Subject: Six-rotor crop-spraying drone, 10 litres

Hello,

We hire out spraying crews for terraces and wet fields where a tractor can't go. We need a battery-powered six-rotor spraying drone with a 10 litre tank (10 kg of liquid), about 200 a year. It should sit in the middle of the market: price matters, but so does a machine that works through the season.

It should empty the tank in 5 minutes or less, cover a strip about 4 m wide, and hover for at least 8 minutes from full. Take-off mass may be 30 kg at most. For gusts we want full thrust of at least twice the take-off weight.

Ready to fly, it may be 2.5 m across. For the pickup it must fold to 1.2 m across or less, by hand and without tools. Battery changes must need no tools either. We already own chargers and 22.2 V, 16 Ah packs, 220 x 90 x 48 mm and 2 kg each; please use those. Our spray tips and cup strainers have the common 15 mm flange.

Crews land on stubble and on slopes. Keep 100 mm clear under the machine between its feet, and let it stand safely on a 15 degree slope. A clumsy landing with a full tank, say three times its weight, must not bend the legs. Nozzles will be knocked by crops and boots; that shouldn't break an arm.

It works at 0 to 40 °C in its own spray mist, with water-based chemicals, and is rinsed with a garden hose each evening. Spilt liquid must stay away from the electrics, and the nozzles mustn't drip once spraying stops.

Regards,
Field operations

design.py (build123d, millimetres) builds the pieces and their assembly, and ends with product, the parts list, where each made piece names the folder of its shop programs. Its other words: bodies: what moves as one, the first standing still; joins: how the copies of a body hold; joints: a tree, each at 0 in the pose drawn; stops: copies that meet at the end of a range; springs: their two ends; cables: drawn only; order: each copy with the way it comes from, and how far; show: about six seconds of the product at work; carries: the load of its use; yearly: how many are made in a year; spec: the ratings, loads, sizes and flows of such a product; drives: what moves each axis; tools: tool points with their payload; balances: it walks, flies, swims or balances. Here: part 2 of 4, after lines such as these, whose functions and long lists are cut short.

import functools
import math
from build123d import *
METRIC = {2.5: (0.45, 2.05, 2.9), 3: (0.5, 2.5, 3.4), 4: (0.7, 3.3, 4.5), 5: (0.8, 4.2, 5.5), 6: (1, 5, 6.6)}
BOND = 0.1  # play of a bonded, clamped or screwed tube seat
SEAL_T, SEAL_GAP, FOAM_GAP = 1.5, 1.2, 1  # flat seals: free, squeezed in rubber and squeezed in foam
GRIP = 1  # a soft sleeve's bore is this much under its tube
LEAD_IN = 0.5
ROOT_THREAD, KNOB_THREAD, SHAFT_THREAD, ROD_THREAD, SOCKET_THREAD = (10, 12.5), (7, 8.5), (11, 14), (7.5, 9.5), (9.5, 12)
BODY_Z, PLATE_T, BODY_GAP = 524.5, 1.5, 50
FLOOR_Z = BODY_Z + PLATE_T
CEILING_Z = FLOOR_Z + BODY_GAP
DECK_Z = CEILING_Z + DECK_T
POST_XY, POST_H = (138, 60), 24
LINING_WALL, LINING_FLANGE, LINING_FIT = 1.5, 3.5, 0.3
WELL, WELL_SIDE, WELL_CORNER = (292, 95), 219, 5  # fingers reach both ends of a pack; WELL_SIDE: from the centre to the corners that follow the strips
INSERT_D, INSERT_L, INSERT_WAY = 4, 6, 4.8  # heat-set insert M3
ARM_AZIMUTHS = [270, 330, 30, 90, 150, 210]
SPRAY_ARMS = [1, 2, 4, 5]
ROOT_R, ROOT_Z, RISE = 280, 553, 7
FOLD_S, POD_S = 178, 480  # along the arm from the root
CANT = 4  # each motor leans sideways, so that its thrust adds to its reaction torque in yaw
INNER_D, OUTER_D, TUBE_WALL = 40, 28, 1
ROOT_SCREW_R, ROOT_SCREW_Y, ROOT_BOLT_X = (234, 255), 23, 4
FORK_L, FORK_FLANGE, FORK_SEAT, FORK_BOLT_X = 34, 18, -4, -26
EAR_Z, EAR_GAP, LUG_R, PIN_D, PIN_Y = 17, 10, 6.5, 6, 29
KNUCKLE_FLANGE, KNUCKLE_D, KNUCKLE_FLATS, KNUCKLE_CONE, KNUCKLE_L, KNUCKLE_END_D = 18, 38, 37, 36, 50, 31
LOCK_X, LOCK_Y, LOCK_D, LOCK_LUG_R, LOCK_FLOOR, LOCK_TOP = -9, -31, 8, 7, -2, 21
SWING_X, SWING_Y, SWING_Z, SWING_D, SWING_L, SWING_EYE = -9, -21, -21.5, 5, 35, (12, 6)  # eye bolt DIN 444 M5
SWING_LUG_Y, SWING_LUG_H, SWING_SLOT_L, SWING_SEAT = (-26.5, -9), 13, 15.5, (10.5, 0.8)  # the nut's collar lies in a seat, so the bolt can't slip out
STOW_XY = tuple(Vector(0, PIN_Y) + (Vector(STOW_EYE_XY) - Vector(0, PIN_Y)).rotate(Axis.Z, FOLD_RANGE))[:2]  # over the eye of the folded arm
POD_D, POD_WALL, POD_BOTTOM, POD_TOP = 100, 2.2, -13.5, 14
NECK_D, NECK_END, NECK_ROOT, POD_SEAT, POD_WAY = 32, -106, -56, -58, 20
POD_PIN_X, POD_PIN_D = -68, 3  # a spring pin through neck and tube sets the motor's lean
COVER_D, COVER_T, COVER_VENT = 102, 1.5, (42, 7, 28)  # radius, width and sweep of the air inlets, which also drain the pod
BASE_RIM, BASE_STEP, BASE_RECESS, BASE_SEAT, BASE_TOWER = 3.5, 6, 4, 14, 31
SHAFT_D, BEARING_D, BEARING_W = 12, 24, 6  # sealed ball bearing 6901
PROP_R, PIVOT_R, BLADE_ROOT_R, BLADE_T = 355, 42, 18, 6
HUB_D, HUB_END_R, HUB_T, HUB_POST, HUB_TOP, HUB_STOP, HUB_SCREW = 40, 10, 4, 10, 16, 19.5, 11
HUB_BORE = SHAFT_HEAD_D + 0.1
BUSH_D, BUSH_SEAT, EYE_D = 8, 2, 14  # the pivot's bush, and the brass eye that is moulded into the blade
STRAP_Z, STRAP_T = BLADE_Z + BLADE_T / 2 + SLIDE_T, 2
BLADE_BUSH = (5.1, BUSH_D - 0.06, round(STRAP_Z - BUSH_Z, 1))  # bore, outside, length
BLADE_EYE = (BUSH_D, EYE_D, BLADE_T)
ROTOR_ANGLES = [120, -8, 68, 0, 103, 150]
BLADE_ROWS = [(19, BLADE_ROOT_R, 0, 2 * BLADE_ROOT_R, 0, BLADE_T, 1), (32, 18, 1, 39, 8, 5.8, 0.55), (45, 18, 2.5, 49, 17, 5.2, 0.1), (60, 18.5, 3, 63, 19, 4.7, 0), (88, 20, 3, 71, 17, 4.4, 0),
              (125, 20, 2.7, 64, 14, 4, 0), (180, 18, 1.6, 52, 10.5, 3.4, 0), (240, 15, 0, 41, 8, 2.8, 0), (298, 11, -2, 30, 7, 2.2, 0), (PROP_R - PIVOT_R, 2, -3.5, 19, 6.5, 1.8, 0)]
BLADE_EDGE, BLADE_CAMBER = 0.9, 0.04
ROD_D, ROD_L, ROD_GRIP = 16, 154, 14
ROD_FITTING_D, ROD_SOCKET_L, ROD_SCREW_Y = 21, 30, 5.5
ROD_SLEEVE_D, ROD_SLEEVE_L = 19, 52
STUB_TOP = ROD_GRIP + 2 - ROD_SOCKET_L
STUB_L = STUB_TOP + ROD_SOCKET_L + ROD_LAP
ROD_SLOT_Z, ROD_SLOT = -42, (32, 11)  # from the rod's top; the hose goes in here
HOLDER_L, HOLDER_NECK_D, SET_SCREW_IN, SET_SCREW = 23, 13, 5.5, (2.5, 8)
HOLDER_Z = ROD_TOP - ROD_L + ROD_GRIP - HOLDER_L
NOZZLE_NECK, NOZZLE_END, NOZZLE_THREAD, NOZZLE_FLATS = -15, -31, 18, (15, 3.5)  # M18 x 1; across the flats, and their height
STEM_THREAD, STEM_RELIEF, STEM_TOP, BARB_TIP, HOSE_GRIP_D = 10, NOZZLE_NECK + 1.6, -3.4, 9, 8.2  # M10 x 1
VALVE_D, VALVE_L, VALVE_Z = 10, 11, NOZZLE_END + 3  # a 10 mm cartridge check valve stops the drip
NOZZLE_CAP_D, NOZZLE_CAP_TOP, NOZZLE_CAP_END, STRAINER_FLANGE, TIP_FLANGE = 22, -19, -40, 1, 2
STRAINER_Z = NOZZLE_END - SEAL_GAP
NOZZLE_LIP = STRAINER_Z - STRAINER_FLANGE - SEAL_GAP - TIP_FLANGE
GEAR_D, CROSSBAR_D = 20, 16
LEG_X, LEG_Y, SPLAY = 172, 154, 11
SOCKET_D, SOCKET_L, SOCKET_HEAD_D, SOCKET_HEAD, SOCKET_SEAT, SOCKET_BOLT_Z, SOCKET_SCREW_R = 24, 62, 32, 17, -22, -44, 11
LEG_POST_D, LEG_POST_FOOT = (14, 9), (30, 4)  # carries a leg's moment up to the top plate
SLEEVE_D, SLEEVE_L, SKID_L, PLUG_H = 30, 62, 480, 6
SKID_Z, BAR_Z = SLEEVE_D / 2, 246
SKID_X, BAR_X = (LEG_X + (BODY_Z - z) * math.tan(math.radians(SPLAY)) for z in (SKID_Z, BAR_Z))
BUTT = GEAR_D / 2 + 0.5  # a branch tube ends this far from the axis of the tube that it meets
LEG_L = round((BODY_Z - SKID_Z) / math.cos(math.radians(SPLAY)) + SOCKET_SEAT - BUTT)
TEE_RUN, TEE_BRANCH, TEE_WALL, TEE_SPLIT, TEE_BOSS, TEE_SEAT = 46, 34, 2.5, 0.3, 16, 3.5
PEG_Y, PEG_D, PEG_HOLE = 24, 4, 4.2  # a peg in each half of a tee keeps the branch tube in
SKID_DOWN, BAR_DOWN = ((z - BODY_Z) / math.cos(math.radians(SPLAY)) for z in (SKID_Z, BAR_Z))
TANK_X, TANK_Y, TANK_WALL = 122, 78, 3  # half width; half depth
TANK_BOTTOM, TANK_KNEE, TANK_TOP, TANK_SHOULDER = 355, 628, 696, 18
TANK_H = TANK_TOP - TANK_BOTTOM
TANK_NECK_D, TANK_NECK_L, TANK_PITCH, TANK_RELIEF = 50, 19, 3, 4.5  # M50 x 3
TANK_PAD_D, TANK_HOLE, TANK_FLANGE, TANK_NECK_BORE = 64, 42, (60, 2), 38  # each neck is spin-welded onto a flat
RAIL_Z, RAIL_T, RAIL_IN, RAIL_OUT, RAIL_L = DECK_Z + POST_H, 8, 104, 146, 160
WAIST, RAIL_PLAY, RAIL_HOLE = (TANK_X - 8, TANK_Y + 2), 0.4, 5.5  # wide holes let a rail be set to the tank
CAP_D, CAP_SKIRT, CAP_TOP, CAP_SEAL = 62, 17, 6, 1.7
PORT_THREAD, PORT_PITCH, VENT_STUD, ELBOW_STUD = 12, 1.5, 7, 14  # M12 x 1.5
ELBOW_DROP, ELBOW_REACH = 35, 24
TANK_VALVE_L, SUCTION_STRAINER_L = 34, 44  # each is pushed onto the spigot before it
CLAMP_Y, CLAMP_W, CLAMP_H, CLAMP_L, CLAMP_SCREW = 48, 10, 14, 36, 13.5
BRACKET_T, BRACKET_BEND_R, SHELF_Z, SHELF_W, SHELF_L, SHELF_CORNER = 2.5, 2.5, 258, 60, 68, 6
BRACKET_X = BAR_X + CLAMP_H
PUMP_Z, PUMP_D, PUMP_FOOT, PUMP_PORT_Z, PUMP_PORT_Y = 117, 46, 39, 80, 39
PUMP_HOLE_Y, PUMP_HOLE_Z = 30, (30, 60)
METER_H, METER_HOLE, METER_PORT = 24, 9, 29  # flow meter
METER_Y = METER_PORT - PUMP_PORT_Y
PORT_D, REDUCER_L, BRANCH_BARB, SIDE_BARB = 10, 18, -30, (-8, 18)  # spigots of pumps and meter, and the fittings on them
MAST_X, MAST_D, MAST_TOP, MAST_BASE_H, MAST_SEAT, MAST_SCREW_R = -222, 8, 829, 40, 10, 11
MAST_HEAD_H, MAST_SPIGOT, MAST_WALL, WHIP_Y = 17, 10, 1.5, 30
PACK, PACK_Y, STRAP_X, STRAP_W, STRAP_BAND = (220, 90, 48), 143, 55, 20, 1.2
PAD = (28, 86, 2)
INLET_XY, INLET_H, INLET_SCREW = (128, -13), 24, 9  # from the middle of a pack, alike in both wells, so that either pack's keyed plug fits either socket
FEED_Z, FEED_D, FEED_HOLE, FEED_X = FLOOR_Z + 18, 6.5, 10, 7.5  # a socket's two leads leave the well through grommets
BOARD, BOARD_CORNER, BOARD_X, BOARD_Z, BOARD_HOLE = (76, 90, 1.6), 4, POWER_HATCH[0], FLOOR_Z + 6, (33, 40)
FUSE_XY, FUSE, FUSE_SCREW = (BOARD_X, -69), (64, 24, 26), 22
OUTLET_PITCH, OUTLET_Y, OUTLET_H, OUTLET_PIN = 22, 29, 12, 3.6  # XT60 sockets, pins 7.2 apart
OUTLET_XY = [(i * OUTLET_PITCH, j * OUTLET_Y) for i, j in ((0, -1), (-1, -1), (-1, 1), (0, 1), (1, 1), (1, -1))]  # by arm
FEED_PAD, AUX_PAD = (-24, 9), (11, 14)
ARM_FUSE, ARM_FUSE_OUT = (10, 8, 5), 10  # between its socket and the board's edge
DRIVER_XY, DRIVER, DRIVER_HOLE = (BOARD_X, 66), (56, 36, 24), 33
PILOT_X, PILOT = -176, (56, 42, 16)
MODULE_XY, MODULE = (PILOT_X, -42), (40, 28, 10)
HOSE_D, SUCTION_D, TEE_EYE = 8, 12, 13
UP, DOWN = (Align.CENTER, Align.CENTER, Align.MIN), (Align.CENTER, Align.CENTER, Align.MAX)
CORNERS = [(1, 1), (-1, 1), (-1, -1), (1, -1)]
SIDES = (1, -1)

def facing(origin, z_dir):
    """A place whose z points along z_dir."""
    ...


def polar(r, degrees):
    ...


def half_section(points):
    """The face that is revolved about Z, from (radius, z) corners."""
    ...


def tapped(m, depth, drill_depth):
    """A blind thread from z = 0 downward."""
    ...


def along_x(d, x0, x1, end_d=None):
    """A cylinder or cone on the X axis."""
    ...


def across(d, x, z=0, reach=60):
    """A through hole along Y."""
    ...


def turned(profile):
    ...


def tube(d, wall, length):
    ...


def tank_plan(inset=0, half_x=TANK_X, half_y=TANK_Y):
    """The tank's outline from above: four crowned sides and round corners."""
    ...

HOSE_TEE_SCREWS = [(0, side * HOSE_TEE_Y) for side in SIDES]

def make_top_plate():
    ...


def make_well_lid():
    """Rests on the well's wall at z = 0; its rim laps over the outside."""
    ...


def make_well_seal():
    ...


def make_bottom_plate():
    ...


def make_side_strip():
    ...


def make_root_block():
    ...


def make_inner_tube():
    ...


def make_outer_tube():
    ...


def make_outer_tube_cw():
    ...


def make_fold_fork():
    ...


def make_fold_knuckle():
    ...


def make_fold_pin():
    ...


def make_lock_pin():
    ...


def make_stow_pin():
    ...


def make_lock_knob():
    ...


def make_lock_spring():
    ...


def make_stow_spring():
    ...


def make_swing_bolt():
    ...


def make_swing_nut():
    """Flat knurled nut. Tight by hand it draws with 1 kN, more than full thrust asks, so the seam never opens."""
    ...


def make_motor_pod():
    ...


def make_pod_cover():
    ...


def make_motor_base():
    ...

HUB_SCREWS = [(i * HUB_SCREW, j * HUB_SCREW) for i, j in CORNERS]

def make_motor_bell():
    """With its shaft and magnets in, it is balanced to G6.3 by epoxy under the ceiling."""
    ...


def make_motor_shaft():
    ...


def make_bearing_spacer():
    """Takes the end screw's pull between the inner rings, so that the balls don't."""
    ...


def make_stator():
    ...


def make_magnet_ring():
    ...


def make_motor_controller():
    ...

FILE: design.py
def make_propeller_hub():
    with BuildPart() as hub:
        with BuildSketch() as plan:
            Circle(HUB_D / 2)
            SlotCenterToCenter(2 * PIVOT_R, 2 * HUB_END_R)
            fillet([v for v in plan.vertices() if 1 < abs(v.X) < HUB_D / 2 - 1], 6)
        extrude(amount=HUB_TOP)
        stop = PIVOT_R - HUB_STOP  # a blade's neck meets the corner of this upstand
        with Locations((0, 0, HUB_T)):
            Box(2 * (stop - 3), 2 * HUB_D, 20, align=UP, mode=Mode.SUBTRACT)
        with Locations(*[(side * (stop + HUB_STOP), 0, HUB_POST) for side in SIDES]):
            Box(2 * HUB_STOP, HUB_D, 20, align=UP, mode=Mode.SUBTRACT)
        Hole(HUB_BORE / 2)
        with Locations(*HUB_SCREWS):
            Hole(METRIC[3][2] / 2)
        with GridLocations(2 * PIVOT_R, 0, 2, 1):
            Hole(5 / 2)
        with Locations(*[(side * PIVOT_R, 0, HUB_POST) for side in SIDES]):
            Cylinder(BUSH_D / 2, BUSH_SEAT, align=DOWN, mode=Mode.SUBTRACT)
    return hub.part


def make_blade_bush():
    """The blade turns on it. The bolt clamps it between hub and strap, so only the rubber washer sets the friction."""
    return make_washer(*BLADE_BUSH)


def make_blade_eye():
    """Knurled, and moulded into the blade's root."""
    return make_washer(*BLADE_EYE)


def make_hub_strap():
    with BuildPart() as strap:
        with BuildSketch() as plan:
            Rectangle(2 * PIVOT_R, 12)
            with GridLocations(2 * PIVOT_R, 0, 2, 1):
                Circle(HUB_END_R - 1)
            fillet([v for v in plan.vertices() if abs(abs(v.Y) - 6) < 0.01], 12)
            with GridLocations(2 * PIVOT_R, 0, 2, 1):
                Circle(5.3 / 2, mode=Mode.SUBTRACT)
        extrude(amount=STRAP_T)
    return strap.part


def blade_stations(count=40):
    """BLADE_ROWS at even steps, on curves that never overshoot them."""
    steps = [b[0] - a[0] for a, b in zip(BLADE_ROWS, BLADE_ROWS[1:])]
    rates = [[(v - u) / h for u, v in zip(a, b)] for a, b, h in zip(BLADE_ROWS, BLADE_ROWS[1:], steps)]
    slopes = [rates[0], *([2 * p * q / (p + q) if p * q > 0 else 0 for p, q in zip(a, b)] for a, b in zip(rates, rates[1:])), rates[-1]]
    for i in range(count):
        x = BLADE_ROWS[0][0] + i * sum(steps) / (count - 1)
        k = max(n for n in range(len(steps)) if BLADE_ROWS[n][0] <= x)
        t, h = (x - BLADE_ROWS[k][0]) / steps[k], steps[k]
        yield [(1 + 2 * t) * (1 - t) ** 2 * a + t * (1 - t) ** 2 * h * p + t * t * (3 - 2 * t) * b + t * t * (t - 1) * h * q for a, b, p, q in zip(BLADE_ROWS[k], BLADE_ROWS[k + 1], slopes[k], slopes[k + 1])]


def aerofoil(row, hand, side, s):
    """The point at fraction s of the chord: side 1 on the upper face, -1 on the lower, 0 on the camber line."""
    x, ahead, above, chord, pitch, thick, square = row
    swell = math.sin(math.pi * math.log1p(5 * s) / math.log(6)) if side else 0
    half = square * thick / 2 + (1 - square) * (BLADE_EDGE + (thick - BLADE_EDGE) * swell) / 2
    camber = (1 - square) * BLADE_CAMBER * chord * 4 * s * (1 - s)
    run, drop = polar(s * chord, pitch)
    return Vector(x, hand * (ahead - run), above - drop + camber + side * half)


CHORD_POINTS = [0, 0.05, 0.12, 0.22, 0.35, 0.5, 0.66, 0.83, 1]


def blade(hand):
    """A rotor's two are paired to 0.1 g. At full speed each pulls 1.9 kN on its eye, which is 14 MPa in the root beside it and 45 at its flank."""
    sections = []
    for row in blade_stations():
        upper, lower = ([aerofoil(row, hand, side, s) for s in CHORD_POINTS] for side in SIDES)
        sections.append(Wire([Edge.make_spline(upper, parameters=CHORD_POINTS), Edge.make_line(upper[-1], lower[-1]),
                              Edge.make_spline(lower[::-1], parameters=[1 - s for s in CHORD_POINTS[::-1]]), Edge.make_line(lower[0], upper[0])]))
    with BuildPart() as piece:
        with BuildSketch():
            Circle(BLADE_ROOT_R)
            Rectangle(BLADE_ROWS[0][0], 2 * BLADE_ROOT_R, align=(Align.MIN, Align.CENTER))
            Circle(EYE_D / 2, mode=Mode.SUBTRACT)
        extrude(amount=BLADE_T / 2, both=True)
        add(Solid.make_loft(sections))
    return piece.part


def make_blade_ccw():
    return blade(1)


def make_blade_cw():
    return blade(-1)


# ---------------------------------------------------------------- nozzle rods

ROD_SEAT_R, ROD_FITTING_R = (ROD_D + BOND) / 2, ROD_FITTING_D / 2
ROD_SOCKET = [(0, 2), (ROD_FITTING_R, 2), (ROD_FITTING_R, 0.5 - ROD_SOCKET_L), (ROD_FITTING_R - 0.5, -ROD_SOCKET_L),
              (ROD_SEAT_R + 0.4, -ROD_SOCKET_L), (ROD_SEAT_R, 0.4 - ROD_SOCKET_L), (ROD_SEAT_R, STUB_TOP), (0, STUB_TOP)]
# The holder is the hose's union nut: screwed onto the nozzle, its bore squeezes the hose on the barb
STEM_R, STEM_TAPPED, STEM_DRILLED = STEM_THREAD / 2, STEM_TOP + 2, STEM_TOP + 4
HOLDER_NECK = [(HOLDER_NECK_D / 2, NOZZLE_NECK), (HOLDER_NECK_D / 2, 0), (ROD_FITTING_R - 2, 0), (ROD_FITTING_R, 2)]
HOLDER_CUP = [(ROD_FITTING_R, HOLDER_L - 0.5), (ROD_FITTING_R - 0.5, HOLDER_L), (ROD_SEAT_R + 0.4, HOLDER_L), (ROD_SEAT_R, HOLDER_L - 0.4), (ROD_SEAT_R, HOLDER_L - ROD_GRIP)]
HOLDER_BORE = [(HOSE_GRIP_D / 2, HOLDER_L - ROD_GRIP), (HOSE_GRIP_D / 2, STEM_DRILLED + 0.24), (STEM_R - 0.5, STEM_DRILLED), (STEM_R - 0.5, STEM_TAPPED), (STEM_R, STEM_TAPPED), (STEM_R, NOZZLE_NECK)]
# Barb for 8 x 5 hose; M10 stem with its relief; threaded head; room for strainer and valve, and the passage
NOZZLE_BARB = [(2.5, BARB_TIP), (3, BARB_TIP - 4), (2.6, BARB_TIP - 4), (2.6, STEM_TOP)]
NOZZLE_STEM = [(STEM_R - 0.6, STEM_TOP), (STEM_R, STEM_TOP - 0.6), (STEM_R, STEM_RELIEF), (STEM_R - 0.7, STEM_RELIEF), (STEM_R - 0.7, NOZZLE_NECK)]
NOZZLE_HEAD = [(8.4, NOZZLE_NECK), (9, NOZZLE_NECK - 0.6), (9, NOZZLE_END + 0.6), (8.4, NOZZLE_END)]
NOZZLE_BORE = [(VALVE_D / 2, NOZZLE_END), (VALVE_D / 2, VALVE_Z + VALVE_L), (1.6, VALVE_Z + VALVE_L), (1.6, BARB_TIP)]
NOZZLE_CAP = [(9, NOZZLE_CAP_TOP), (NOZZLE_CAP_D / 2 - 1, NOZZLE_CAP_TOP), (NOZZLE_CAP_D / 2, NOZZLE_CAP_TOP - 1), (NOZZLE_CAP_D / 2, NOZZLE_CAP_END + 4), (7.5, NOZZLE_CAP_END),
              (6.25, NOZZLE_CAP_END), (6.25, NOZZLE_LIP), (8.5, NOZZLE_LIP), (8.5, NOZZLE_END - 1), (9, NOZZLE_END - 1)]


def make_rod_socket():
    with BuildPart() as socket:
        revolve(half_section(ROD_SOCKET), Axis.Z)
        split(bisect_by=Plane(Rot(0, -RISE, 0)), keep=Keep.BOTTOM)  # takes out the arm's rise; the rod still leans sideways with its motor
        with Locations(*[Rot(0, -RISE, 0) * Pos(0, side * ROD_SCREW_Y, 0) for side in SIDES]):
            add(tapped(3, *ROD_THREAD), mode=Mode.SUBTRACT)
        with Locations(facing((0, 0, SET_SCREW_IN - ROD_SOCKET_L), (-1, 0, 0))):
            Cylinder(SET_SCREW[0] / 2, ROD_FITTING_D, align=UP, mode=Mode.SUBTRACT)
    return socket.part


def make_rod_stub():
    return tube(ROD_D, TUBE_WALL, STUB_L)


def make_nozzle_rod():
    with BuildPart() as rod:
        Cylinder(ROD_D / 2, ROD_L, align=DOWN)
        Hole(ROD_D / 2 - TUBE_WALL)
        with BuildSketch(Plane.YZ):
            with Locations((0, ROD_SLOT_Z)):
                SlotOverall(*ROD_SLOT, rotation=90)
        extrude(amount=-ROD_D, mode=Mode.SUBTRACT)
    return rod.part


def make_rod_grommet():
    """Lines the rod's slot, with a lip outside and a barb inside."""
    outside, inside = ROD_D / 2, ROD_D / 2 - TUBE_WALL
    with BuildPart() as grommet:
        for lip, r0, r1 in ((0, inside, outside), (1.2, outside, outside + 0.8), (0.5, inside - 0.7, inside)):
            with BuildPart():
                with BuildSketch(Plane.YZ):
                    SlotOverall(*(size + 2 * lip for size in ROD_SLOT), rotation=90)
                    SlotOverall(*(size - 2 for size in ROD_SLOT), rotation=90, mode=Mode.SUBTRACT)
                extrude(amount=-ROD_D)
                Cylinder(r1, ROD_L, mode=Mode.INTERSECT)
                Cylinder(r0, ROD_L, mode=Mode.SUBTRACT)
    return grommet.part


def make_sleeve_ring():
    return tube(ROD_SLEEVE_D + 0.6, 0.6, 6)


def make_rod_sleeve():
    return tube(ROD_SLEEVE_D, (ROD_SLEEVE_D - ROD_D + GRIP) / 2, ROD_SLEEVE_L)


def make_nozzle_holder():
    with BuildPart() as holder:
        revolve(half_section(HOLDER_NECK + HOLDER_CUP + HOLDER_BORE), Axis.Z)
        with Locations(facing((0, 0, HOLDER_L - SET_SCREW_IN), (-1, 0, 0))):
            Cylinder(SET_SCREW[0] / 2, ROD_FITTING_D, align=UP, mode=Mode.SUBTRACT)
    return holder.part


def make_nozzle_body():
    across_flats, height = NOZZLE_FLATS
    with BuildPart() as body:
        revolve(half_section(NOZZLE_BARB + NOZZLE_STEM + NOZZLE_HEAD + NOZZLE_BORE), Axis.Z)
        with Locations(*[(0, side * (across_flats / 2 + 2), NOZZLE_NECK) for side in SIDES]):  # for a spanner
            Box(NOZZLE_THREAD, 4, height, align=DOWN, mode=Mode.SUBTRACT)
    return body.part


def make_nozzle_cap():
    return turned(NOZZLE_CAP)


def make_nozzle_strainer():
    """Cup strainer with the usual 15 mm flange."""
    top = VALVE_Z - STRAINER_Z
    return turned([(2, top), (4.5, top), (4.5, 0), (7.5, 0), (7.5, -STRAINER_FLANGE), (2, -STRAINER_FLANGE)])


def make_drip_valve():
    return make_washer(4, VALVE_D, VALVE_L)


def make_nozzle_seal():
    return make_washer(9.2, 16.8, SEAL_T)


def make_spray_tip():
    """Flat-fan tip with the usual 15 mm flange."""
    with BuildPart() as tip:
        revolve(half_section([(2.5, TIP_FLANGE), (7.5, TIP_FLANGE), (7.5, 0), (6, 0), (6, -6), (4, -9), (0.6, -9), (0.6, -6), (2.5, -4)]), Axis.Z)
        with Locations((0, 0, -9)):
            Box(1.6, 14, 3, mode=Mode.SUBTRACT)
    return tip.part


# ---------------------------------------------------------------- landing gear

LEG_SEAT_R = (GEAR_D + BOND) / 2
LEG_SOCKET = [(6, 4), (SOCKET_HEAD_D / 2, 4), (SOCKET_HEAD_D / 2, -SOCKET_HEAD), (SOCKET_D / 2, -SOCKET_HEAD - 4), (SOCKET_D / 2, 0.5 - SOCKET_L), (SOCKET_D / 2 - 0.5, -SOCKET_L),
              (LEG_SEAT_R + 0.4, -SOCKET_L), (LEG_SEAT_R, 0.4 - SOCKET_L), (LEG_SEAT_R, SOCKET_SEAT), (6, SOCKET_SEAT)]


def make_leg_socket():
    with BuildPart() as socket:
        revolve(half_section(LEG_SOCKET), Axis.Z)
        split(bisect_by=Plane(Rot(0, SPLAY, 0)), keep=Keep.BOTTOM)
        with Locations(Rot(0, SPLAY, 0)):
            with PolarLocations(SOCKET_SCREW_R, 4):
                add(tapped(4, *SOCKET_THREAD), mode=Mode.SUBTRACT)
        with Locations(facing((0, 0, SOCKET_BOLT_Z), (1, 0, 0))):
            Cylinder(METRIC[3][2] / 2, SOCKET_HEAD_D, mode=Mode.SUBTRACT)
    return socket.part


LEG_POST = [(0, BODY_GAP), (LEG_POST_D[1] / 2, BODY_GAP), (LEG_POST_D[0] / 2, LEG_POST_FOOT[1]), (LEG_POST_FOOT[0] / 2, LEG_POST_FOOT[1]), (LEG_POST_FOOT[0] / 2, 0), (0, 0)]


def make_leg_post():
    """The socket's screws clamp the bottom plate under its foot."""
    with BuildPart() as post:
        revolve(half_section(LEG_POST), Axis.Z)
        with PolarLocations(SOCKET_SCREW_R, 4):
            Hole(METRIC[4][2] / 2)
        with Locations((0, 0, BODY_GAP)):
            add(tapped(4, *ROOT_THREAD), mode=Mode.SUBTRACT)
    return post.part


SIDE_BAR_L, CROSSBAR_L = 2 * (LEG_Y - BUTT), round(2 * (BAR_X - BUTT))
# Cross holes along X: diameter, height
LEG_HOLES = [(METRIC[3][2], SOCKET_BOLT_Z - SOCKET_SEAT), (PEG_HOLE, round(SKID_DOWN + PEG_Y - SOCKET_SEAT, 1))]
SIDE_BAR_HOLES, CROSSBAR_HOLES = ([(PEG_HOLE, round(length / 2 + side * (span - PEG_Y), 1)) for side in SIDES] for length, span in ((SIDE_BAR_L, LEG_Y), (CROSSBAR_L, BAR_X)))


def gear_tube(d, length, holes, align=UP):
    with BuildPart() as piece:
        Cylinder(d / 2, length, align=align)
        Hole(d / 2 - TUBE_WALL)
        for hole, z in holes:
            with Locations(facing((0, 0, z), (1, 0, 0))):
                Cylinder(hole / 2, 2 * d, mode=Mode.SUBTRACT)
    return piece.part


def make_leg():
    return gear_tube(GEAR_D, LEG_L, LEG_HOLES, DOWN)


def make_skid():
    return tube(GEAR_D, TUBE_WALL, SKID_L)


def make_side_bar():
    return gear_tube(GEAR_D, SIDE_BAR_L, SIDE_BAR_HOLES)


def make_crossbar():
    return gear_tube(CROSSBAR_D, CROSSBAR_L, CROSSBAR_HOLES)


def make_skid_sleeve():
    return tube(SLEEVE_D, (SLEEVE_D - GEAR_D + GRIP) / 2, SLEEVE_L)


PLUG_R = GEAR_D / 2 - TUBE_WALL + 0.3
SKID_PLUG = [(0, PLUG_H - 1), (5, PLUG_H - 1), (6, PLUG_H), (12, PLUG_H), (14.5, PLUG_H - 2.5), (14.5, 0), (PLUG_R, 0), (PLUG_R, -10), (PLUG_R - 1, -12), (5.5, -12), (5, 0), (0, 0)]


def make_skid_plug():
    return turned(SKID_PLUG)


def tee_bores(branch_d):
    return [along_x(GEAR_D, -TEE_RUN, TEE_RUN), Solid.make_cylinder(branch_d / 2, 2 * TEE_BRANCH, Plane((0, 0, 0), z_dir=(0, 1, 0)))]


def tee_half(branch_d):
    """Two of these, face to face, are drawn onto the tubes by two screws."""
    with BuildPart() as half:
        add(along_x(GEAR_D + 2 * TEE_WALL, -TEE_RUN, TEE_RUN))
        with Locations(facing((0, 0, 0), (0, 1, 0))):
            Cylinder(branch_d / 2 + TEE_WALL - 0.1, 2 * TEE_BRANCH, align=UP)
        with GridLocations(2 * TEE_BOSS, 0, 2, 1):
            with Locations((0, TEE_BOSS, 0)):
                Cone(5.4, 5.1, 8, align=UP)
        with BuildSketch():  # webs from the bosses to the shell
            Rectangle(2 * TEE_BOSS, TEE_BOSS, align=(Align.CENTER, Align.MIN))
        extrude(amount=TEE_SEAT - 0.5)
        with BuildSketch(Plane.XY.offset(TEE_SPLIT)):
            Rectangle(TEE_RUN, 2 * TEE_BRANCH)
        extrude(amount=GEAR_D, taper=1.5, mode=Mode.INTERSECT)
        add(tee_bores(branch_d), mode=Mode.SUBTRACT)
        with Locations((0, PEG_Y, branch_d / 2 - 1.6)):
            Cone(PEG_D / 2 - 0.1, PEG_D / 2, 2.6, align=UP)
        with BuildSketch(Plane.XY.offset(TEE_SEAT)):
            with Locations((TEE_BOSS, TEE_BOSS)):
                Circle(3.1)
            with Locations((-TEE_BOSS, TEE_BOSS)):
                RegularPolygon(2.85, 6, major_radius=False)
        extrude(amount=10, taper=-1, mode=Mode.SUBTRACT)
        with Locations(*[(side * TEE_BOSS, TEE_BOSS) for side in SIDES]):
            Hole(METRIC[3][2] / 2)
    return half.part


def make_leg_tee_half():
    return tee_half(GEAR_D)


def make_crossbar_tee_half():
    return tee_half(CROSSBAR_D)


# ---------------------------------------------------------------- tank and pumps

@functools.cache
def tank_body(inset):
    """The tank's outside, or with an inset the room within; z = 0 is the middle of its bottom."""
    knee, top, lean = TANK_KNEE - TANK_BOTTOM, TANK_H, math.tan(math.radians(TANK_SHOULDER))
    knee -= inset * math.tan(math.radians(TANK_SHOULDER / 2))
    pad = TANK_PAD_D / 2
    fall = (2 * TANK_X - pad) * math.tan(math.radians(1.5))
    with BuildPart() as grooves:  # for the two rails; they run out round the corners
        with BuildSketch(Plane.XY.offset(RAIL_Z + RAIL_T / 2 - RAIL_PLAY - TANK_BOTTOM)):
            Circle(2 * TANK_X)
            add(tank_plan(inset, *WAIST), mode=Mode.SUBTRACT)
        extrude(amount=RAIL_T / 2 + RAIL_PLAY + inset, both=True)
        fillet([e for e in grooves.edges() if e.bounding_box().size.Z < 0.01 and e.length < 4 * TANK_X], 1 + inset)
    with BuildPart() as body:
        extrude(tank_plan(inset), amount=knee)
        loft([Pos(0, 0, knee) * tank_plan(inset), Pos(0, 0, top) * tank_plan(inset + (top - knee) * lean)], ruled=True)
        revolve(half_section([(0, inset), (pad, inset), (2 * TANK_X, inset + fall), (2 * TANK_X, top - inset - fall), (pad, top - inset), (0, top - inset)]), Axis.Z, mode=Mode.INTERSECT)
        fillet([e for e in body.edges() if abs(e.bounding_box().center().Z - knee) < 0.01 and e.bounding_box().size.Z < 0.01], 110 - inset)
        for low, high, radius in ((-1, 10, 12), (top - 10, top + 1, 11)):
            fillet([e for e in body.edges() if low < e.bounding_box().min.Z and e.bounding_box().max.Z < high and min(math.hypot(v.X, v.Y) for v in e.vertices()) > pad + 1], radius - inset)
        add(grooves.part, mode=Mode.SUBTRACT)
    return body.part


def make_tank():
    with BuildPart() as tank:
        add(tank_body(0))
        add(tank_body(TANK_WALL), mode=Mode.SUBTRACT)
        Cylinder(TANK_HOLE / 2, TANK_H, align=UP, mode=Mode.SUBTRACT)
    return tank.part


# From the mouth down: thread, relief, flange, and the spigot that centres it while it is spun
NECK_R, RELIEF_R, RELIEF_Z = TANK_NECK_D / 2, TANK_NECK_D / 2 - 2, TANK_FLANGE[1] + TANK_RELIEF
TANK_NECK = [(NECK_R - LEAD_IN, TANK_NECK_L), (NECK_R, TANK_NECK_L - LEAD_IN), (NECK_R, RELIEF_Z), (RELIEF_R, RELIEF_Z), (RELIEF_R, TANK_FLANGE[1]), (TANK_FLANGE[0] / 2, TANK_FLANGE[1]),
             (TANK_FLANGE[0] / 2, 0), (TANK_HOLE / 2 - 0.1, 0), (TANK_HOLE / 2 - 0.1, -TANK_WALL), (TANK_NECK_BORE / 2, -TANK_WALL), (TANK_NECK_BORE / 2, TANK_NECK_L)]


def make_tank_neck():
    return turned(TANK_NECK)


def make_tank_rail():
    with BuildPart() as rail:
        with BuildSketch():
            with Locations((RAIL_IN - POST_XY[0], 0)):
                RectangleRounded(RAIL_OUT - RAIL_IN, RAIL_L, 5, align=(Align.MIN, Align.CENTER))
            with Locations((-POST_XY[0], 0)):
                add(tank_plan(-RAIL_PLAY, *WAIST), mode=Mode.SUBTRACT)
            with Locations((RAIL_OUT - POST_XY[0] + 4, 0)):
                SlotOverall(2 * POST_XY[1] - 28, 28, rotation=90, mode=Mode.SUBTRACT)
            with GridLocations(0, 2 * POST_XY[1], 1, 2):
                Circle(RAIL_HOLE / 2, mode=Mode.SUBTRACT)
        extrude(amount=RAIL_T)
    return rail.part


CAP_OUTSIDE = [(CAP_D / 2 - 3, CAP_TOP), (CAP_D / 2, CAP_TOP - 3), (CAP_D / 2, 1 - CAP_SKIRT), (CAP_D / 2 - 1, -CAP_SKIRT)]
CAP_INSIDE = [(TANK_NECK_D / 2, -CAP_SKIRT), (TANK_NECK_D / 2, -TANK_RELIEF), (TANK_NECK_D / 2 + 0.5, -TANK_RELIEF), (TANK_NECK_D / 2 + 0.5, 0), (PORT_THREAD / 2, 0), (PORT_THREAD / 2, CAP_TOP)]


def make_tank_cap():
    """Shuts either neck: the upper one carries the vent, the lower one the elbow."""
    return turned(CAP_OUTSIDE + CAP_INSIDE)


CAP_GASKET = (TANK_NECK_D + 1.1, 5, 2)  # outside, width, thickness


def make_cap_gasket():
    return tube(*CAP_GASKET)


def make_port_seal():
    return make_washer(PORT_THREAD, 17, SEAL_T)


def make_vent():
    with BuildPart() as vent:
        with BuildSketch():
            RegularPolygon(17 / 2, 6, major_radius=False)
        extrude(amount=4)
        Cylinder(PORT_THREAD / 2, VENT_STUD, align=DOWN)
        Hole(1.5)
    return vent.part


def make_outlet_elbow():
    with BuildPart() as elbow:
        with BuildSketch():
            RegularPolygon(17 / 2, 6, major_radius=False)
        extrude(amount=-7)
        Cylinder(PORT_THREAD / 2, ELBOW_STUD, align=UP)
        Cylinder(7, ELBOW_DROP - 10, align=DOWN)
        with Locations((0, 0, -ELBOW_DROP / 2)):  # swivel collar
            Cylinder(9, 7)
        with Locations((0, 0, -ELBOW_DROP)):
            Cylinder(8, 20)
            add(along_x(PORT_D, 0, ELBOW_REACH))
            add(along_x(7, 0, ELBOW_REACH), mode=Mode.SUBTRACT)
        with Locations((0, 0, -ELBOW_DROP - 3.5)):
            Cylinder(4, 2 * ELBOW_DROP, align=UP, mode=Mode.SUBTRACT)
    return elbow.part


def make_tank_valve():
    """Pushed onto the outlet elbow, whose end is z = 0. Open, its lever lies along the line."""
    port = PORT_D / 2
    with BuildPart() as valve:
        revolve(half_section([(port, -10), (9, -10), (9, 22), (port, 22), (port, TANK_VALVE_L), (3.5, TANK_VALVE_L), (3.5, 0), (port, 0)]), Axis.Z)
        with Locations((0, 10, 8)):
            Box(6, 8, 6)
        with Locations((0, 15, 8)):
            Box(8, 3, 20)
    return valve.part


def make_suction_strainer():
    """Pushed onto the tank valve, whose end is z = 0. Its bowl unscrews; the mesh inside isn't drawn."""
    port, end = PORT_D / 2, SUCTION_STRAINER_L
    return turned([(port, -10), (8, -10), (8, 2), (15, 5), (15, 25), (8, 28), (port, 28), (port, end),
                   (3.5, end), (3.5, 26), (13, 23), (13, 7), (3.5, 4), (3.5, 0), (port, 0)])


def make_bar_clamp():
    with BuildPart() as clamp:
        with BuildSketch() as plan:
            with Locations((0.5, 0)):
                Rectangle(CLAMP_H - 0.5, CLAMP_L, align=(Align.MIN, Align.CENTER))
            fillet(plan.vertices().group_by(Axis.X)[-1], 1)
            Circle(GEAR_D / 2, mode=Mode.SUBTRACT)
        extrude(amount=CLAMP_W / 2, both=True)
        with Locations(*[facing((0, side * CLAMP_SCREW, 0), (1, 0, 0)) for side in SIDES]):
            Hole(METRIC[3][2] / 2)
    return clamp.part


# The bracket's web, in its own frame: x along the side bar, y up from the bar's axis, z outboard
WEB_HOLES = {3.4: [(i * CLAMP_Y, j * CLAMP_SCREW) for i, j in CORNERS], 4.5: [(side * PUMP_HOLE_Y, PUMP_Z + z - BAR_Z) for side in SIDES for z in PUMP_HOLE_Z]}
BEND_Y = SHELF_Z - BAR_Z - BRACKET_T - BRACKET_BEND_R
PUMP_OUT = BRACKET_T + PUMP_FOOT
SHELF_HOLES = [(METER_Y + side * METER_HOLE, PUMP_OUT) for side in SIDES]


def bracket_web():
    wide, narrow, top, bottom = CLAMP_Y + 8, PUMP_HOLE_Y + 8, CLAMP_L / 2 + 2, PUMP_Z + PUMP_HOLE_Z[0] - 9 - BAR_Z
    with BuildSketch() as web:
        Polygon((narrow, bottom), (narrow, -2 * top), (wide, -top), (wide, top), (-wide, top), (-wide, -top), (-narrow, -2 * top), (-narrow, bottom), align=None)
        fillet(web.vertices(), 5)
        with Locations((0, BEND_Y)):
            Rectangle(SHELF_W + 6, top, align=(Align.CENTER, Align.MIN), mode=Mode.SUBTRACT)
            with GridLocations(SHELF_W + 3, 0, 2, 1):  # bend reliefs
                SlotOverall(8, 3, rotation=90, mode=Mode.SUBTRACT)
        for d, places in WEB_HOLES.items():
            with Locations(*places):
                Circle(d / 2, mode=Mode.SUBTRACT)
    return web.sketch


def make_pump_bracket():
    outer = BRACKET_BEND_R + BRACKET_T
    with BuildPart() as bracket:
        extrude(bracket_web(), amount=BRACKET_T, dir=(0, 0, 1))
        with BuildSketch(Plane.YZ):
            with Locations((BEND_Y, outer)):
                Circle(outer)
                Circle(BRACKET_BEND_R, mode=Mode.SUBTRACT)
                Rectangle(outer, outer, align=(Align.MIN, Align.MAX), mode=Mode.INTERSECT)
        extrude(amount=SHELF_W / 2, both=True)
        with BuildSketch(Plane.XZ.offset(-BEND_Y - outer)) as shelf:
            with Locations((0, outer)):
                Rectangle(SHELF_W, SHELF_L - outer, align=(Align.CENTER, Align.MIN))
            fillet(shelf.vertices().group_by(Axis.Y)[-1], SHELF_CORNER)
            with Locations(*SHELF_HOLES):
                Circle(METRIC[3][2] / 2, mode=Mode.SUBTRACT)
        extrude(amount=BRACKET_T)
    return bracket.part


PUMP_ROTOR = [(0, 3), (2.5, 3), (2.5, 12), (16, 12), (16, 50), (2.5, 50), (2.5, 62), (0, 62)]


def make_pump():
    """Motor below, diaphragm head above, foot toward -x, ports along Y. The inner pump's head is set half round, so both draw from the front."""
    with BuildPart() as pump:
        Cylinder(PUMP_D / 2, 66, align=UP)
        fillet(pump.edges().sort_by(Axis.Z)[0], 4)
        with BuildSketch(Plane.XY.offset(66)):
            RectangleRounded(PUMP_D + 2, PUMP_D + 2, 9)
        extrude(amount=28)
        with Locations((0, 0, 94)):
            Cone(16, 13, 10, align=UP)
            Cylinder(5, 14, align=UP)  # cap of the bypass valve
            with GridLocations(34, 34, 2, 2):
                Cylinder(3, 3, align=UP)
        with Locations((-PUMP_FOOT, 0, sum(PUMP_HOLE_Z) / 2)):
            Box(3, 2 * PUMP_HOLE_Y + 14, 44, align=(Align.MIN, Align.CENTER, Align.CENTER))
            Box(PUMP_FOOT - 18, 20, 44, align=(Align.MIN, Align.CENTER, Align.CENTER))
        add(across(PORT_D, 0, PUMP_PORT_Z, PUMP_PORT_Y))
        add(across(6.5, 0, PUMP_PORT_Z), mode=Mode.SUBTRACT)
        with Locations(*[facing((-PUMP_FOOT, side * PUMP_HOLE_Y, z), (1, 0, 0)) for side in SIDES for z in PUMP_HOLE_Z]):
            Cylinder(METRIC[4][2] / 2, 8, mode=Mode.SUBTRACT)
        revolve(half_section([(0, 0), (2.54, 0), (2.54, 11), (17, 11), (17, 51), (2.54, 51), (2.54, 61.95), (10, 61.95), (10, 71), (0, 71)]), Axis.Z, mode=Mode.SUBTRACT)
    return pump.part


def make_pump_rotor():
    with BuildPart() as rotor:
        revolve(half_section(PUMP_ROTOR), Axis.Z)
        with Locations((1.5, 0, PUMP_ROTOR[-1][1])):  # eccentric
            Cylinder(7, 8, align=UP)
    return rotor.part


def make_flow_meter():
    with BuildPart() as meter:
        with BuildSketch():
            RectangleRounded(34, 30, 8)
        extrude(amount=-METER_H + 4)
        add(across(PORT_D, 0, -METER_H / 2, METER_PORT))
        add(across(7, 0, -METER_H / 2), mode=Mode.SUBTRACT)
        with GridLocations(0, 2 * METER_HOLE, 1, 2):
            Cylinder(3 / 2, 7, align=DOWN, mode=Mode.SUBTRACT)
    return meter.part


def push_in_fitting(side, run):
    """Swivels on a spigot that ends at y = 0. One barb points up or down; a tee has a second, straight on."""
    y, length = SIDE_BARB
    with BuildPart() as fitting:
        with Locations(facing((0, 10, 0), (0, -1, 0))):
            Cylinder(7.5, 10 - 2 * y, align=UP)
            if run:
                Cylinder(PORT_D / 2, 10 - BRANCH_BARB, align=UP)
        with Locations(facing((0, y, 0), (0, 0, side))):
            Cylinder(PORT_D / 2, length, align=UP)
            Cylinder(3.3, length, align=UP, mode=Mode.SUBTRACT)
        with Locations(facing((0, 10, 0), (0, -1, 0))):
            Cylinder(PORT_D / 2, 10, align=UP, mode=Mode.SUBTRACT)
            Cylinder(3.5, 10 - BRANCH_BARB if run else 14 - y, align=UP, mode=Mode.SUBTRACT)
    return fitting.part


def make_suction_branch():
    return push_in_fitting(-1, run=True)


def make_pump_elbow():
    return push_in_fitting(1, run=False)


def make_hose_reducer():
    """Pushed onto a pump's outlet, whose end is z = 0."""
    return turned([(PORT_D / 2, -10), (7.5, -10), (7.5, 4), (6.5, 6), (6.5, REDUCER_L), (3.1, REDUCER_L), (3.1, 0), (PORT_D / 2, 0)])


def make_hose_clamp():
    # Behind the end of a spigot at z = 0; the end of the hose that it squeezes is drawn as part of it
    with BuildPart() as clamp:
        with BuildSketch(Plane.XY.offset(-0.5)):
            Circle(SUCTION_D / 2 + 0.7)
            Rectangle(SUCTION_D / 2 + 3.5, 5, align=(Align.MIN, Align.CENTER))
            Circle(PORT_D / 2, mode=Mode.SUBTRACT)
        extrude(amount=-7)
    return clamp.part


def make_hose_tee():
    """Push-in tee, hanging under z = 0 by the eye at its origin."""
    with BuildPart() as tee:
        with Locations((0, TEE_EYE, -7)):
            add(along_x(13, -20, 20))
            with Locations(facing((0, 0, 0), (0, 1, 0))):
                Cylinder(6.4, 22, align=UP)
                Cylinder(3, 22, align=UP, mode=Mode.SUBTRACT)
        with BuildSketch():
            SlotCenterPoint((0, 5), (0, 0), 8)
            Circle(METRIC[3][2] / 2, mode=Mode.SUBTRACT)
        extrude(amount=-3)
        with Locations((0, TEE_EYE, -7)):
            add(along_x(6.2, -20, 20), mode=Mode.SUBTRACT)
    return tee.part


def cable_tie(d, loop_d, offset, head):
    """A band round a tube on the X axis and round the hoses that lie offset below it; head: the angle of its lock."""
    with BuildPart() as tie:
        with BuildSketch(Plane.YZ):
            for grow, mode in ((1.1, Mode.ADD), (0, Mode.SUBTRACT)):
                big, small = d / 2 + grow, loop_d / 2 + grow
                lean = -math.degrees(math.asin((big - small) / offset))
                (x0, y0), (x1, y1) = polar(big, lean), polar(small, lean)
                Circle(big, mode=mode)
                with Locations((0, -offset)):
                    Circle(small, mode=mode)
                Polygon((x0, y0), (-x0, y0), (-x1, y1 - offset), (x1, y1 - offset), align=None, mode=mode)
            if head:
                with PolarLocations(d / 2 + 4.5, 1, start_angle=head):
                    Rectangle(8, 7)
        extrude(amount=4 if head else 2.4, both=True)
    return tie.part


def make_hose_hanger():
    return cable_tie(INNER_D, 10, 32, None)


def make_hose_tie():
    return cable_tie(OUTER_D, 9, 19, None)


def make_leg_clip():
    return cable_tie(GEAR_D, 18, 19, 180)


# ---------------------------------------------------------------- mast and electrics

MAST_R = MAST_D / 2 + 0.05
MAST_BASE = [(3, -3), (MAST_SPIGOT / 2, -3), (MAST_SPIGOT / 2, 0), (15, 0), (15, 2.5), (14.5, 3), (7, 3), (7, MAST_BASE_H - 1), (6, MAST_BASE_H), (MAST_R, MAST_BASE_H), (MAST_R, MAST_SEAT), (3, MAST_SEAT)]
MAST_HEAD = [(3, 0), (18, 0), (18, -2), (9, -3), (6, -9), (5.5, -MAST_HEAD_H), (MAST_R, -MAST_HEAD_H), (MAST_R, -3), (3, -3)]
MAST_L = MAST_TOP - 3 - DECK_Z - MAST_SEAT
MAST_LOCK_Z = MAST_BASE_H - 12

def make_mast_base():
    with BuildPart() as base:
        revolve(half_section(MAST_BASE), Axis.Z)
        with PolarLocations(MAST_SCREW_R, 4, start_angle=45):
            Hole(METRIC[3][2] / 2)
        with Locations(facing((0, 0, MAST_LOCK_Z), (-1, 0, 0))):
            Cylinder(3 / 2, 10, align=UP, mode=Mode.SUBTRACT)
    return base.part


def make_mast():
    return tube(MAST_D, MAST_WALL, MAST_L)


def make_mast_head():
    return turned(MAST_HEAD)


def make_satellite_receiver():
    with BuildPart() as disc:
        with BuildSketch(Plane.XZ):
            with BuildLine():
                Polyline((0, 13), (0, 0), (27, 0), (28.5, 2), (28.5, 4))
                Spline((28.5, 4), (20, 10.5), (0, 13), tangents=((0, 1), (-1, 0)))
            make_face()
        revolve(axis=Axis.Z)
    return disc.part


def make_whip():
    return turned([(0, 9), (3, 9), (3, 0), (5, 0), (5, -10), (4.5, -11), (4.5, -64), (3, -66), (0, -66)])


def make_distribution_board():
    with BuildPart() as board:
        with BuildSketch():
            RectangleRounded(BOARD[0], BOARD[1], BOARD_CORNER)
            with GridLocations(2 * BOARD_HOLE[0], 2 * BOARD_HOLE[1], 2, 2):
                Circle(3.2 / 2, mode=Mode.SUBTRACT)
            with Locations(*[(x + side * OUTLET_PIN, y) for x, y in OUTLET_XY for side in SIDES]):
                Circle(4.5 / 2, mode=Mode.SUBTRACT)
            with Locations(*[(FEED_PAD[0], side * FEED_PAD[1]) for side in SIDES]):
                Circle(4.4 / 2, mode=Mode.SUBTRACT)
            with GridLocations(2 * AUX_PAD[0], 2 * AUX_PAD[1], 2, 2):
                Circle(1.6 / 2, mode=Mode.SUBTRACT)
        extrude(amount=BOARD[2])
    return board.part


def plug_half(length, width, height, male):
    """One half of a keyed two-pole plug, mating at z = 0: the socket stands below, the plug above."""
    with BuildPart() as half:
        with BuildSketch() as body:
            Rectangle(length, width)
            chamfer(body.vertices().group_by(Axis.X)[-1], width / 4)
        extrude(amount=height if male else -height)
        with BuildSketch() as nose:
            Rectangle(length - 2, width - 2 + 0.06 * male)
            chamfer(nose.vertices().group_by(Axis.X)[-1], width / 4)
        extrude(amount=-7, mode=Mode.ADD if male else Mode.SUBTRACT)
    return half.part


def make_arm_fuse():
    with BuildPart() as fuse:
        Box(*ARM_FUSE, align=UP)
    return fuse.part


def make_arm_socket():
    return plug_half(16, 8.2, OUTLET_H, False)


def make_arm_plug():
    return plug_half(16, 8.2, 14, True)


def make_pack_socket():
    with BuildPart() as socket:
        add(plug_half(28, 14, INLET_H, False))
        with Locations(*[(side * INLET_SCREW, 0, -INLET_H) for side in SIDES]):
            Cylinder(3 / 2, 8, align=UP, mode=Mode.SUBTRACT)
    return socket.part


def make_pack_plug():
    """Two fingers hook under its handle."""
    with BuildPart() as plug:
        add(plug_half(28, 14, 22, True))
        with BuildSketch(Plane.XZ) as handle:
            Polygon((-4, 22), (4, 22), (4, 30), (14, 30), (14, 34), (-14, 34), (-14, 30), (-4, 30), align=None)
            fillet([v for v in handle.vertices() if v.Y > 23], 1.5)
        extrude(amount=5, both=True)
    return plug.part


def module(length, width, height):
    """A cased unit with a lid seam."""
    with BuildPart() as case:
        with BuildSketch():
            RectangleRounded(length, width, 3)
        extrude(amount=height - 2)
        with BuildSketch(Plane.XY.offset(height - 2)):
            RectangleRounded(length - 1, width - 1, 2.5)
        extrude(amount=2, taper=20)
    return case.part


def make_main_fuse():
    with BuildPart() as holder:
        add(module(*FUSE))
        with GridLocations(2 * FUSE_SCREW, 0, 2, 1):
            Cylinder(3 / 2, 8, align=UP, mode=Mode.SUBTRACT)
    return holder.part


def make_flight_controller():
    return module(*PILOT)


def make_power_module():
    return module(*MODULE)


def make_radio():
    return module(22, 36, 12)


def make_status_lamp():
    return module(26, 26, 9)


def make_pump_controller():
    with BuildPart() as unit:
        add(module(*DRIVER))
        with BuildSketch():
            SlotCenterToCenter(2 * DRIVER_HOLE, 10)
            with GridLocations(2 * DRIVER_HOLE, 0, 2, 1):
                Circle(METRIC[3][2] / 2, mode=Mode.SUBTRACT)
        extrude(amount=2)
    return unit.part


def make_pack():
    with BuildPart() as pack:
        Box(*PACK, align=UP)
        fillet(pack.edges().filter_by(Axis.Z), 5)
    return pack.part


def make_pack_pad():
    with BuildPart() as pad:
        with BuildSketch():
            RectangleRounded(PAD[0], PAD[1], 4)
        extrude(amount=PAD[2])
    return pad.part


def make_pack_strap():
    height = PACK[2] + PAD[2] + PLATE_T
    with BuildPart() as strap:
        with BuildSketch(Plane.YZ):
            with Locations((0, height / 2 - PLATE_T)):
                RectangleRounded(PACK[1] + 2 * STRAP_BAND, height + 2 * STRAP_BAND, STRAP_BAND)
                Rectangle(PACK[1], height, mode=Mode.SUBTRACT)
        extrude(amount=STRAP_W / 2, both=True)
    return strap.part


def grommet(bore, hole, wall):
    a, b = bore / 2, hole / 2
    return turned([(a, -2), (b, -2), (b + 0.8, -0.5), (b + 0.8, 0), (b, 0), (b, wall), (b + 2, wall), (b + 2, wall + 2), (a, wall + 2)])


def make_grommet():
    return grommet(11, 15, PLATE_T)


def make_lead_grommet():
    return grommet(FEED_D, FEED_HOLE, LINING_WALL)


# ---------------------------------------------------------------- standard parts

def make_screw(m, length, button=False):
    """ISO 4762 cap screw, or ISO 7380 button head."""
    r, h, key = {3: (2.85, 1.65, 2), 4: (3.8, 2.2, 2.5), 5: (4.75, 2.75, 3)}[m] if button else {2.5: (2.25, 2.5, 2), 3: (2.75, 3, 2.5), 4: (3.5, 4, 3), 5: (4.25, 5, 4)}[m]
    head = [(r, 0.15 * h), (0.9 * r, 0.4 * h), (0.42 * r, h)] if button else [(r, 0.9 * h), (0.9 * r, h)]
    with BuildPart() as screw:
        revolve(half_section([(0, -length), (0.38 * m, -length), (m / 2, 0.12 * m - length), (m / 2, 0), (r, 0), *head, (0, h)]), Axis.Z)
        with BuildSketch(Plane.XY.offset(h)):
            RegularPolygon(key / 2, 6, major_radius=False)
        extrude(amount=-0.55 * h, mode=Mode.SUBTRACT)
    return screw.part


def make_nut(m, thin=False):
    """ISO 10511 lock nut, or ISO 4035 thin nut."""
    flats, hexagon, collar = (10, 3, 0) if thin else {3: (5.5, 2.4, 4), 4: (7, 3.2, 5)}[m]
    with BuildPart() as nut:
        with BuildSketch():
            RegularPolygon(flats / 2, 6, major_radius=False)
        extrude(amount=hexagon)
        if collar:
            Cylinder(0.46 * flats, collar, align=UP)
        Hole(m / 2)
    return nut.part


def make_washer(bore, d, thickness):
    return tube(d, (d - bore) / 2, thickness)


def make_clinch_nut():
    """M3, of the hardened kind that clinches in 7075."""
    return turned([(1.5, -0.9), (2.1, -0.9), (2.1, 0), (3.15, 0), (3.15, 1.5), (1.5, 1.5)])


def make_insert():
    return turned([(1.5, -INSERT_L), (INSERT_D / 2, -INSERT_L), (INSERT_D / 2, 0), (1.5, 0)])


def make_e_clip():
    with BuildPart() as clip:
        add(make_washer(5, 11, 0.7))
        Box(6, 4.1, 2, align=(Align.MIN, Align.CENTER, Align.CENTER), mode=Mode.SUBTRACT)
    return clip.part


def make_standoff(m, flats, length, stud=0):
    with BuildPart() as standoff:
        with BuildSketch():
            RegularPolygon(flats / 2, 6, major_radius=False)
        extrude(amount=length)
        with Locations((0, 0, length)):
            Hole(m / 2, 12 if stud else None)
        if stud:
            Cylinder(m / 2, stud, align=DOWN)
    return standoff.part


def make_thumb_screw():
    """DIN 464, M4 x 16."""
    return turned([(0, -16), (2, -16), (2, 0), (4, 0), (4, 6), (8, 6), (8, 9.1), (7.6, 9.5), (0, 9.5)])


def make_lid_screw():
    """DIN 464, M3 x 8."""
    return turned([(0, -8), (1.5, -8), (1.5, 0), (3, 0), (3, 5), (6, 5), (6, 7.1), (5.6, 7.5), (0, 7.5)])


# ---------------------------------------------------------------- places

ARMS = range(6)
FLIP = Rot(180, 0, 0)
ROOTS = [Rot(0, 0, az) * Pos(ROOT_R, 0, ROOT_Z) * Rot(0, -RISE, 0) for az in ARM_AZIMUTHS]
FOLDS = [root * Pos(FOLD_S, 0, 0) for root in ROOTS]
PINS = [fold * Pos(0, PIN_Y, 0) for fold in FOLDS]
LOCKS = [fold * Pos(LOCK_X, LOCK_Y, 0) for fold in FOLDS]
STOWS = [fold * Pos(*STOW_XY, 0) for fold in FOLDS]
SWINGS = [fold * Pos(SWING_X, SWING_Y, SWING_Z) for fold in FOLDS]
SWING_NUTS = [fold * facing((KNUCKLE_FLANGE - SWING_SEAT[1], SWING_Y, SWING_Z), (1, 0, 0)) for fold in FOLDS]
HANDS = [1 - 2 * (k % 2) for k in ARMS]  # 1 turns anticlockwise, seen from above
PODS = [root * Pos(POD_S, 0, 0) * Rot(hand * CANT, 0, 0) for root, hand in zip(ROOTS, HANDS)]
ROTORS = [pod * Rot(0, 0, angle) for pod, angle in zip(PODS, ROTOR_ANGLES)]
PIVOTS = [[rotor * Rot(0, 0, turn) * Pos(PIVOT_R, 0, 0) for turn in (0, 180)] for rotor in ROTORS]
BEARING_Z = (POD_TOP + BASE_RECESS, POD_TOP + BASE_TOWER - BEARING_W)
RODS = [PODS[k] * Pos(0, 0, POD_BOTTOM - COVER_T) * Rot(0, RISE, 0) for k in SPRAY_ARMS]
NOZZLES = [rod * Pos(0, 0, HOLDER_Z) for rod in RODS]
LEGS = [Pos(i * LEG_X, j * LEG_Y, BODY_Z) * Rot(0, 0, 90 - 90 * i) * Rot(0, -SPLAY, 0) for i, j in CORNERS]
TEES = [*(leg * Plane.YZ.location * Pos(0, SKID_DOWN, 0) for leg in LEGS),
        *(leg * facing((0, 0, BAR_DOWN), (i * j, 0, 0)) for leg, (i, j) in zip(LEGS, CORNERS)),
        *(Pos(side * BAR_X, 0, BAR_Z) * Rot(0, 0, 90 * side) for side in SIDES)]
TEE_HALVES = [tee * Rot(0, turn, 0) for tee in TEES for turn in (0, 180)]
SKID_ENDS = [facing((i * SKID_X, j * SKID_L / 2, SKID_Z), (0, j, 0)) for i, j in CORNERS]
CAPS = [Pos(0, 0, TANK_TOP + TANK_NECK_L + CAP_SEAL), Pos(0, 0, TANK_BOTTOM - TANK_NECK_L - CAP_SEAL) * FLIP]
ELBOW = Pos(0, 0, TANK_BOTTOM - TANK_NECK_L - CAP_SEAL - CAP_TOP - SEAL_GAP)
WEB = Pos(BRACKET_X, 0, BAR_Z) * Plane.YZ.location
PUMPS = [Pos(BRACKET_X + PUMP_OUT, 0, PUMP_Z), Pos(BRACKET_X - PUMP_FOOT, 0, PUMP_Z) * Rot(0, 0, 180)]
METER = Pos(BRACKET_X + PUMP_OUT, METER_Y, SHELF_Z - BRACKET_T)
BRANCH, PUMP_ELBOW = METER * Pos(0, -METER_PORT, -METER_H / 2), PUMPS[0] * Pos(0, -PUMP_PORT_Y, PUMP_PORT_Z)
REDUCERS = [at * facing((0, side * PUMP_PORT_Y, PUMP_PORT_Z), (0, side, 0)) for at, side in zip(PUMPS, SIDES)]
OUTLET_END = ELBOW * facing((ELBOW_REACH, 0, -ELBOW_DROP), (1, 0, 0))
SPIGOTS = [OUTLET_END * Pos(0, 0, TANK_VALVE_L + SUCTION_STRAINER_L), METER * facing((0, METER_PORT, -METER_H / 2), (0, 1, 0)),
           BRANCH * facing((0, BRANCH_BARB, 0), (0, -1, 0)), PUMPS[1] * facing((0, PUMP_PORT_Y, PUMP_PORT_Z), (0, 1, 0)),
           *(at * facing((0, SIDE_BARB[0], side * SIDE_BARB[1]), (0, 0, side)) for at, side in ((BRANCH, -1), (PUMP_ELBOW, 1)))]
HOSE_TEES = [Pos(x, y, BODY_Z) * Rot(0, 0, 180 * (y > 0)) for x, y in HOSE_TEE_SCREWS]
BOARD_TOP = BOARD_Z + BOARD[2]
OUTLETS = [Pos(BOARD_X + x, y, BOARD_TOP + OUTLET_H) * Rot(0, 0, 180 * (y > 0)) for x, y in OUTLET_XY]
INLETS = [Pos(INLET_XY[0], side * PACK_Y + INLET_XY[1], FLOOR_Z + INLET_H) * Rot(0, 0, 90) for side in SIDES]
FEEDS = [facing((INLET_XY[0] + i * FEED_X, j * (PACK_Y - WELL[1] / 2), FEED_Z), (0, -j, 0)) for j in SIDES for i in SIDES]
MAST = Pos(MAST_X, 0, DECK_Z)
FOAM_SINK = (SEAL_T - FOAM_GAP) / 2


def below(xy):
    """A screw's place under the bottom plate."""
    return Pos(*xy, BODY_Z) * FLIP


if __name__ == "__main__":
    cap = functools.cache(make_screw)
    button = functools.cache(lambda m, length: make_screw(m, length, button=True))
    nut, washer = functools.cache(make_nut), functools.cache(make_washer)
    side_strip, root_block, inner_tube, outer_tube, outer_tube_cw = make_side_strip(), make_root_block(), make_inner_tube(), make_outer_tube(), make_outer_tube_cw()
    fork, knuckle, fold_pin, e_clip = make_fold_fork(), make_fold_knuckle(), make_fold_pin(), make_e_clip()
    lock_pin, lock_knob, lock_spring = make_lock_pin(), make_lock_knob(), make_lock_spring()
    stow_pin, stow_spring, swing_bolt, swing_nut = make_stow_pin(), make_stow_spring(), make_swing_bolt(), make_swing_nut()
    pod_pin, swing_pin = tube(POD_PIN_D, 0.6, NECK_D), tube(SWING_D, 1, 12)
    pod, cover, base, bell, shaft = make_motor_pod(), make_pod_cover(), make_motor_base(), make_motor_bell(), make_motor_shaft()
    bearing_spacer, stator, magnet_ring, controller = make_bearing_spacer(), make_stator(), make_magnet_ring(), make_motor_controller()
    hub, hub_strap, blade_ccw, blade_cw = make_propeller_hub(), make_hub_strap(), make_blade_ccw(), make_blade_cw()
    rod_socket, rod, rod_sleeve, holder = make_rod_socket(), make_nozzle_rod(), make_rod_sleeve(), make_nozzle_holder()
    nozzle, nozzle_cap, nozzle_strainer, nozzle_seal, tip = make_nozzle_body(), make_nozzle_cap(), make_nozzle_strainer(), make_nozzle_seal(), make_spray_tip()
    leg_socket, leg, skid, side_bar, sleeve, plug = make_leg_socket(), make_leg(), make_skid(), make_side_bar(), make_skid_sleeve(), make_skid_plug()
    leg_tee, crossbar_tee, bar_clamp = make_leg_tee_half(), make_crossbar_tee_half(), make_bar_clamp()
    rail, tank_cap, gasket, thumb_screw = make_tank_rail(), make_tank_cap(), make_cap_gasket(), make_thumb_screw()
    spacer, post = make_standoff(4, 7, BODY_GAP), make_standoff(4, 8, POST_H, stud=10)
    pump, pump_rotor, hose_tee, hanger, hose_tie, leg_clip = make_pump(), make_pump_rotor(), make_hose_tee(), make_hose_hanger(), make_hose_tie(), make_leg_clip()
    arm_socket, arm_plug, pack_socket, pack_plug = make_arm_socket(), make_arm_plug(), make_pack_socket(), make_pack_plug()
    pack, pack_pad, pack_strap = make_pack(), make_pack_pad(), make_pack_strap()
    well_lid, lid_screw, arm_fuse = make_well_lid(), make_lid_screw(), make_arm_fuse()
    blade_eye, clinch_nut, blade_bush, port_seal, reducer, hose_clamp = make_blade_eye(), make_clinch_nut(), make_blade_bush(), make_port_seal(), make_hose_reducer(), make_hose_clamp()
    rod_stub, sleeve_ring, rod_grommet, insert = make_rod_stub(), make_sleeve_ring(), make_rod_grommet(), make_insert()
    well_seal, lead_grommet, leg_post, tank_neck, drip_valve = make_well_seal(), make_lead_grommet(), make_leg_post(), make_tank_neck(), make_drip_valve()
    BOLTS = [(ROOTS[k] * Pos(ROOT_BOLT_X, 0, 0), FOLDS[k] * Pos(FORK_BOLT_X, 0, 0)) for k in ARMS]

    assembly = Compound(children=[
        Pos(0, 0, BODY_Z) * make_bottom_plate(),  # Bottom plate-1
        Pos(0, 0, CEILING_Z) * make_top_plate(),  # Top plate-1
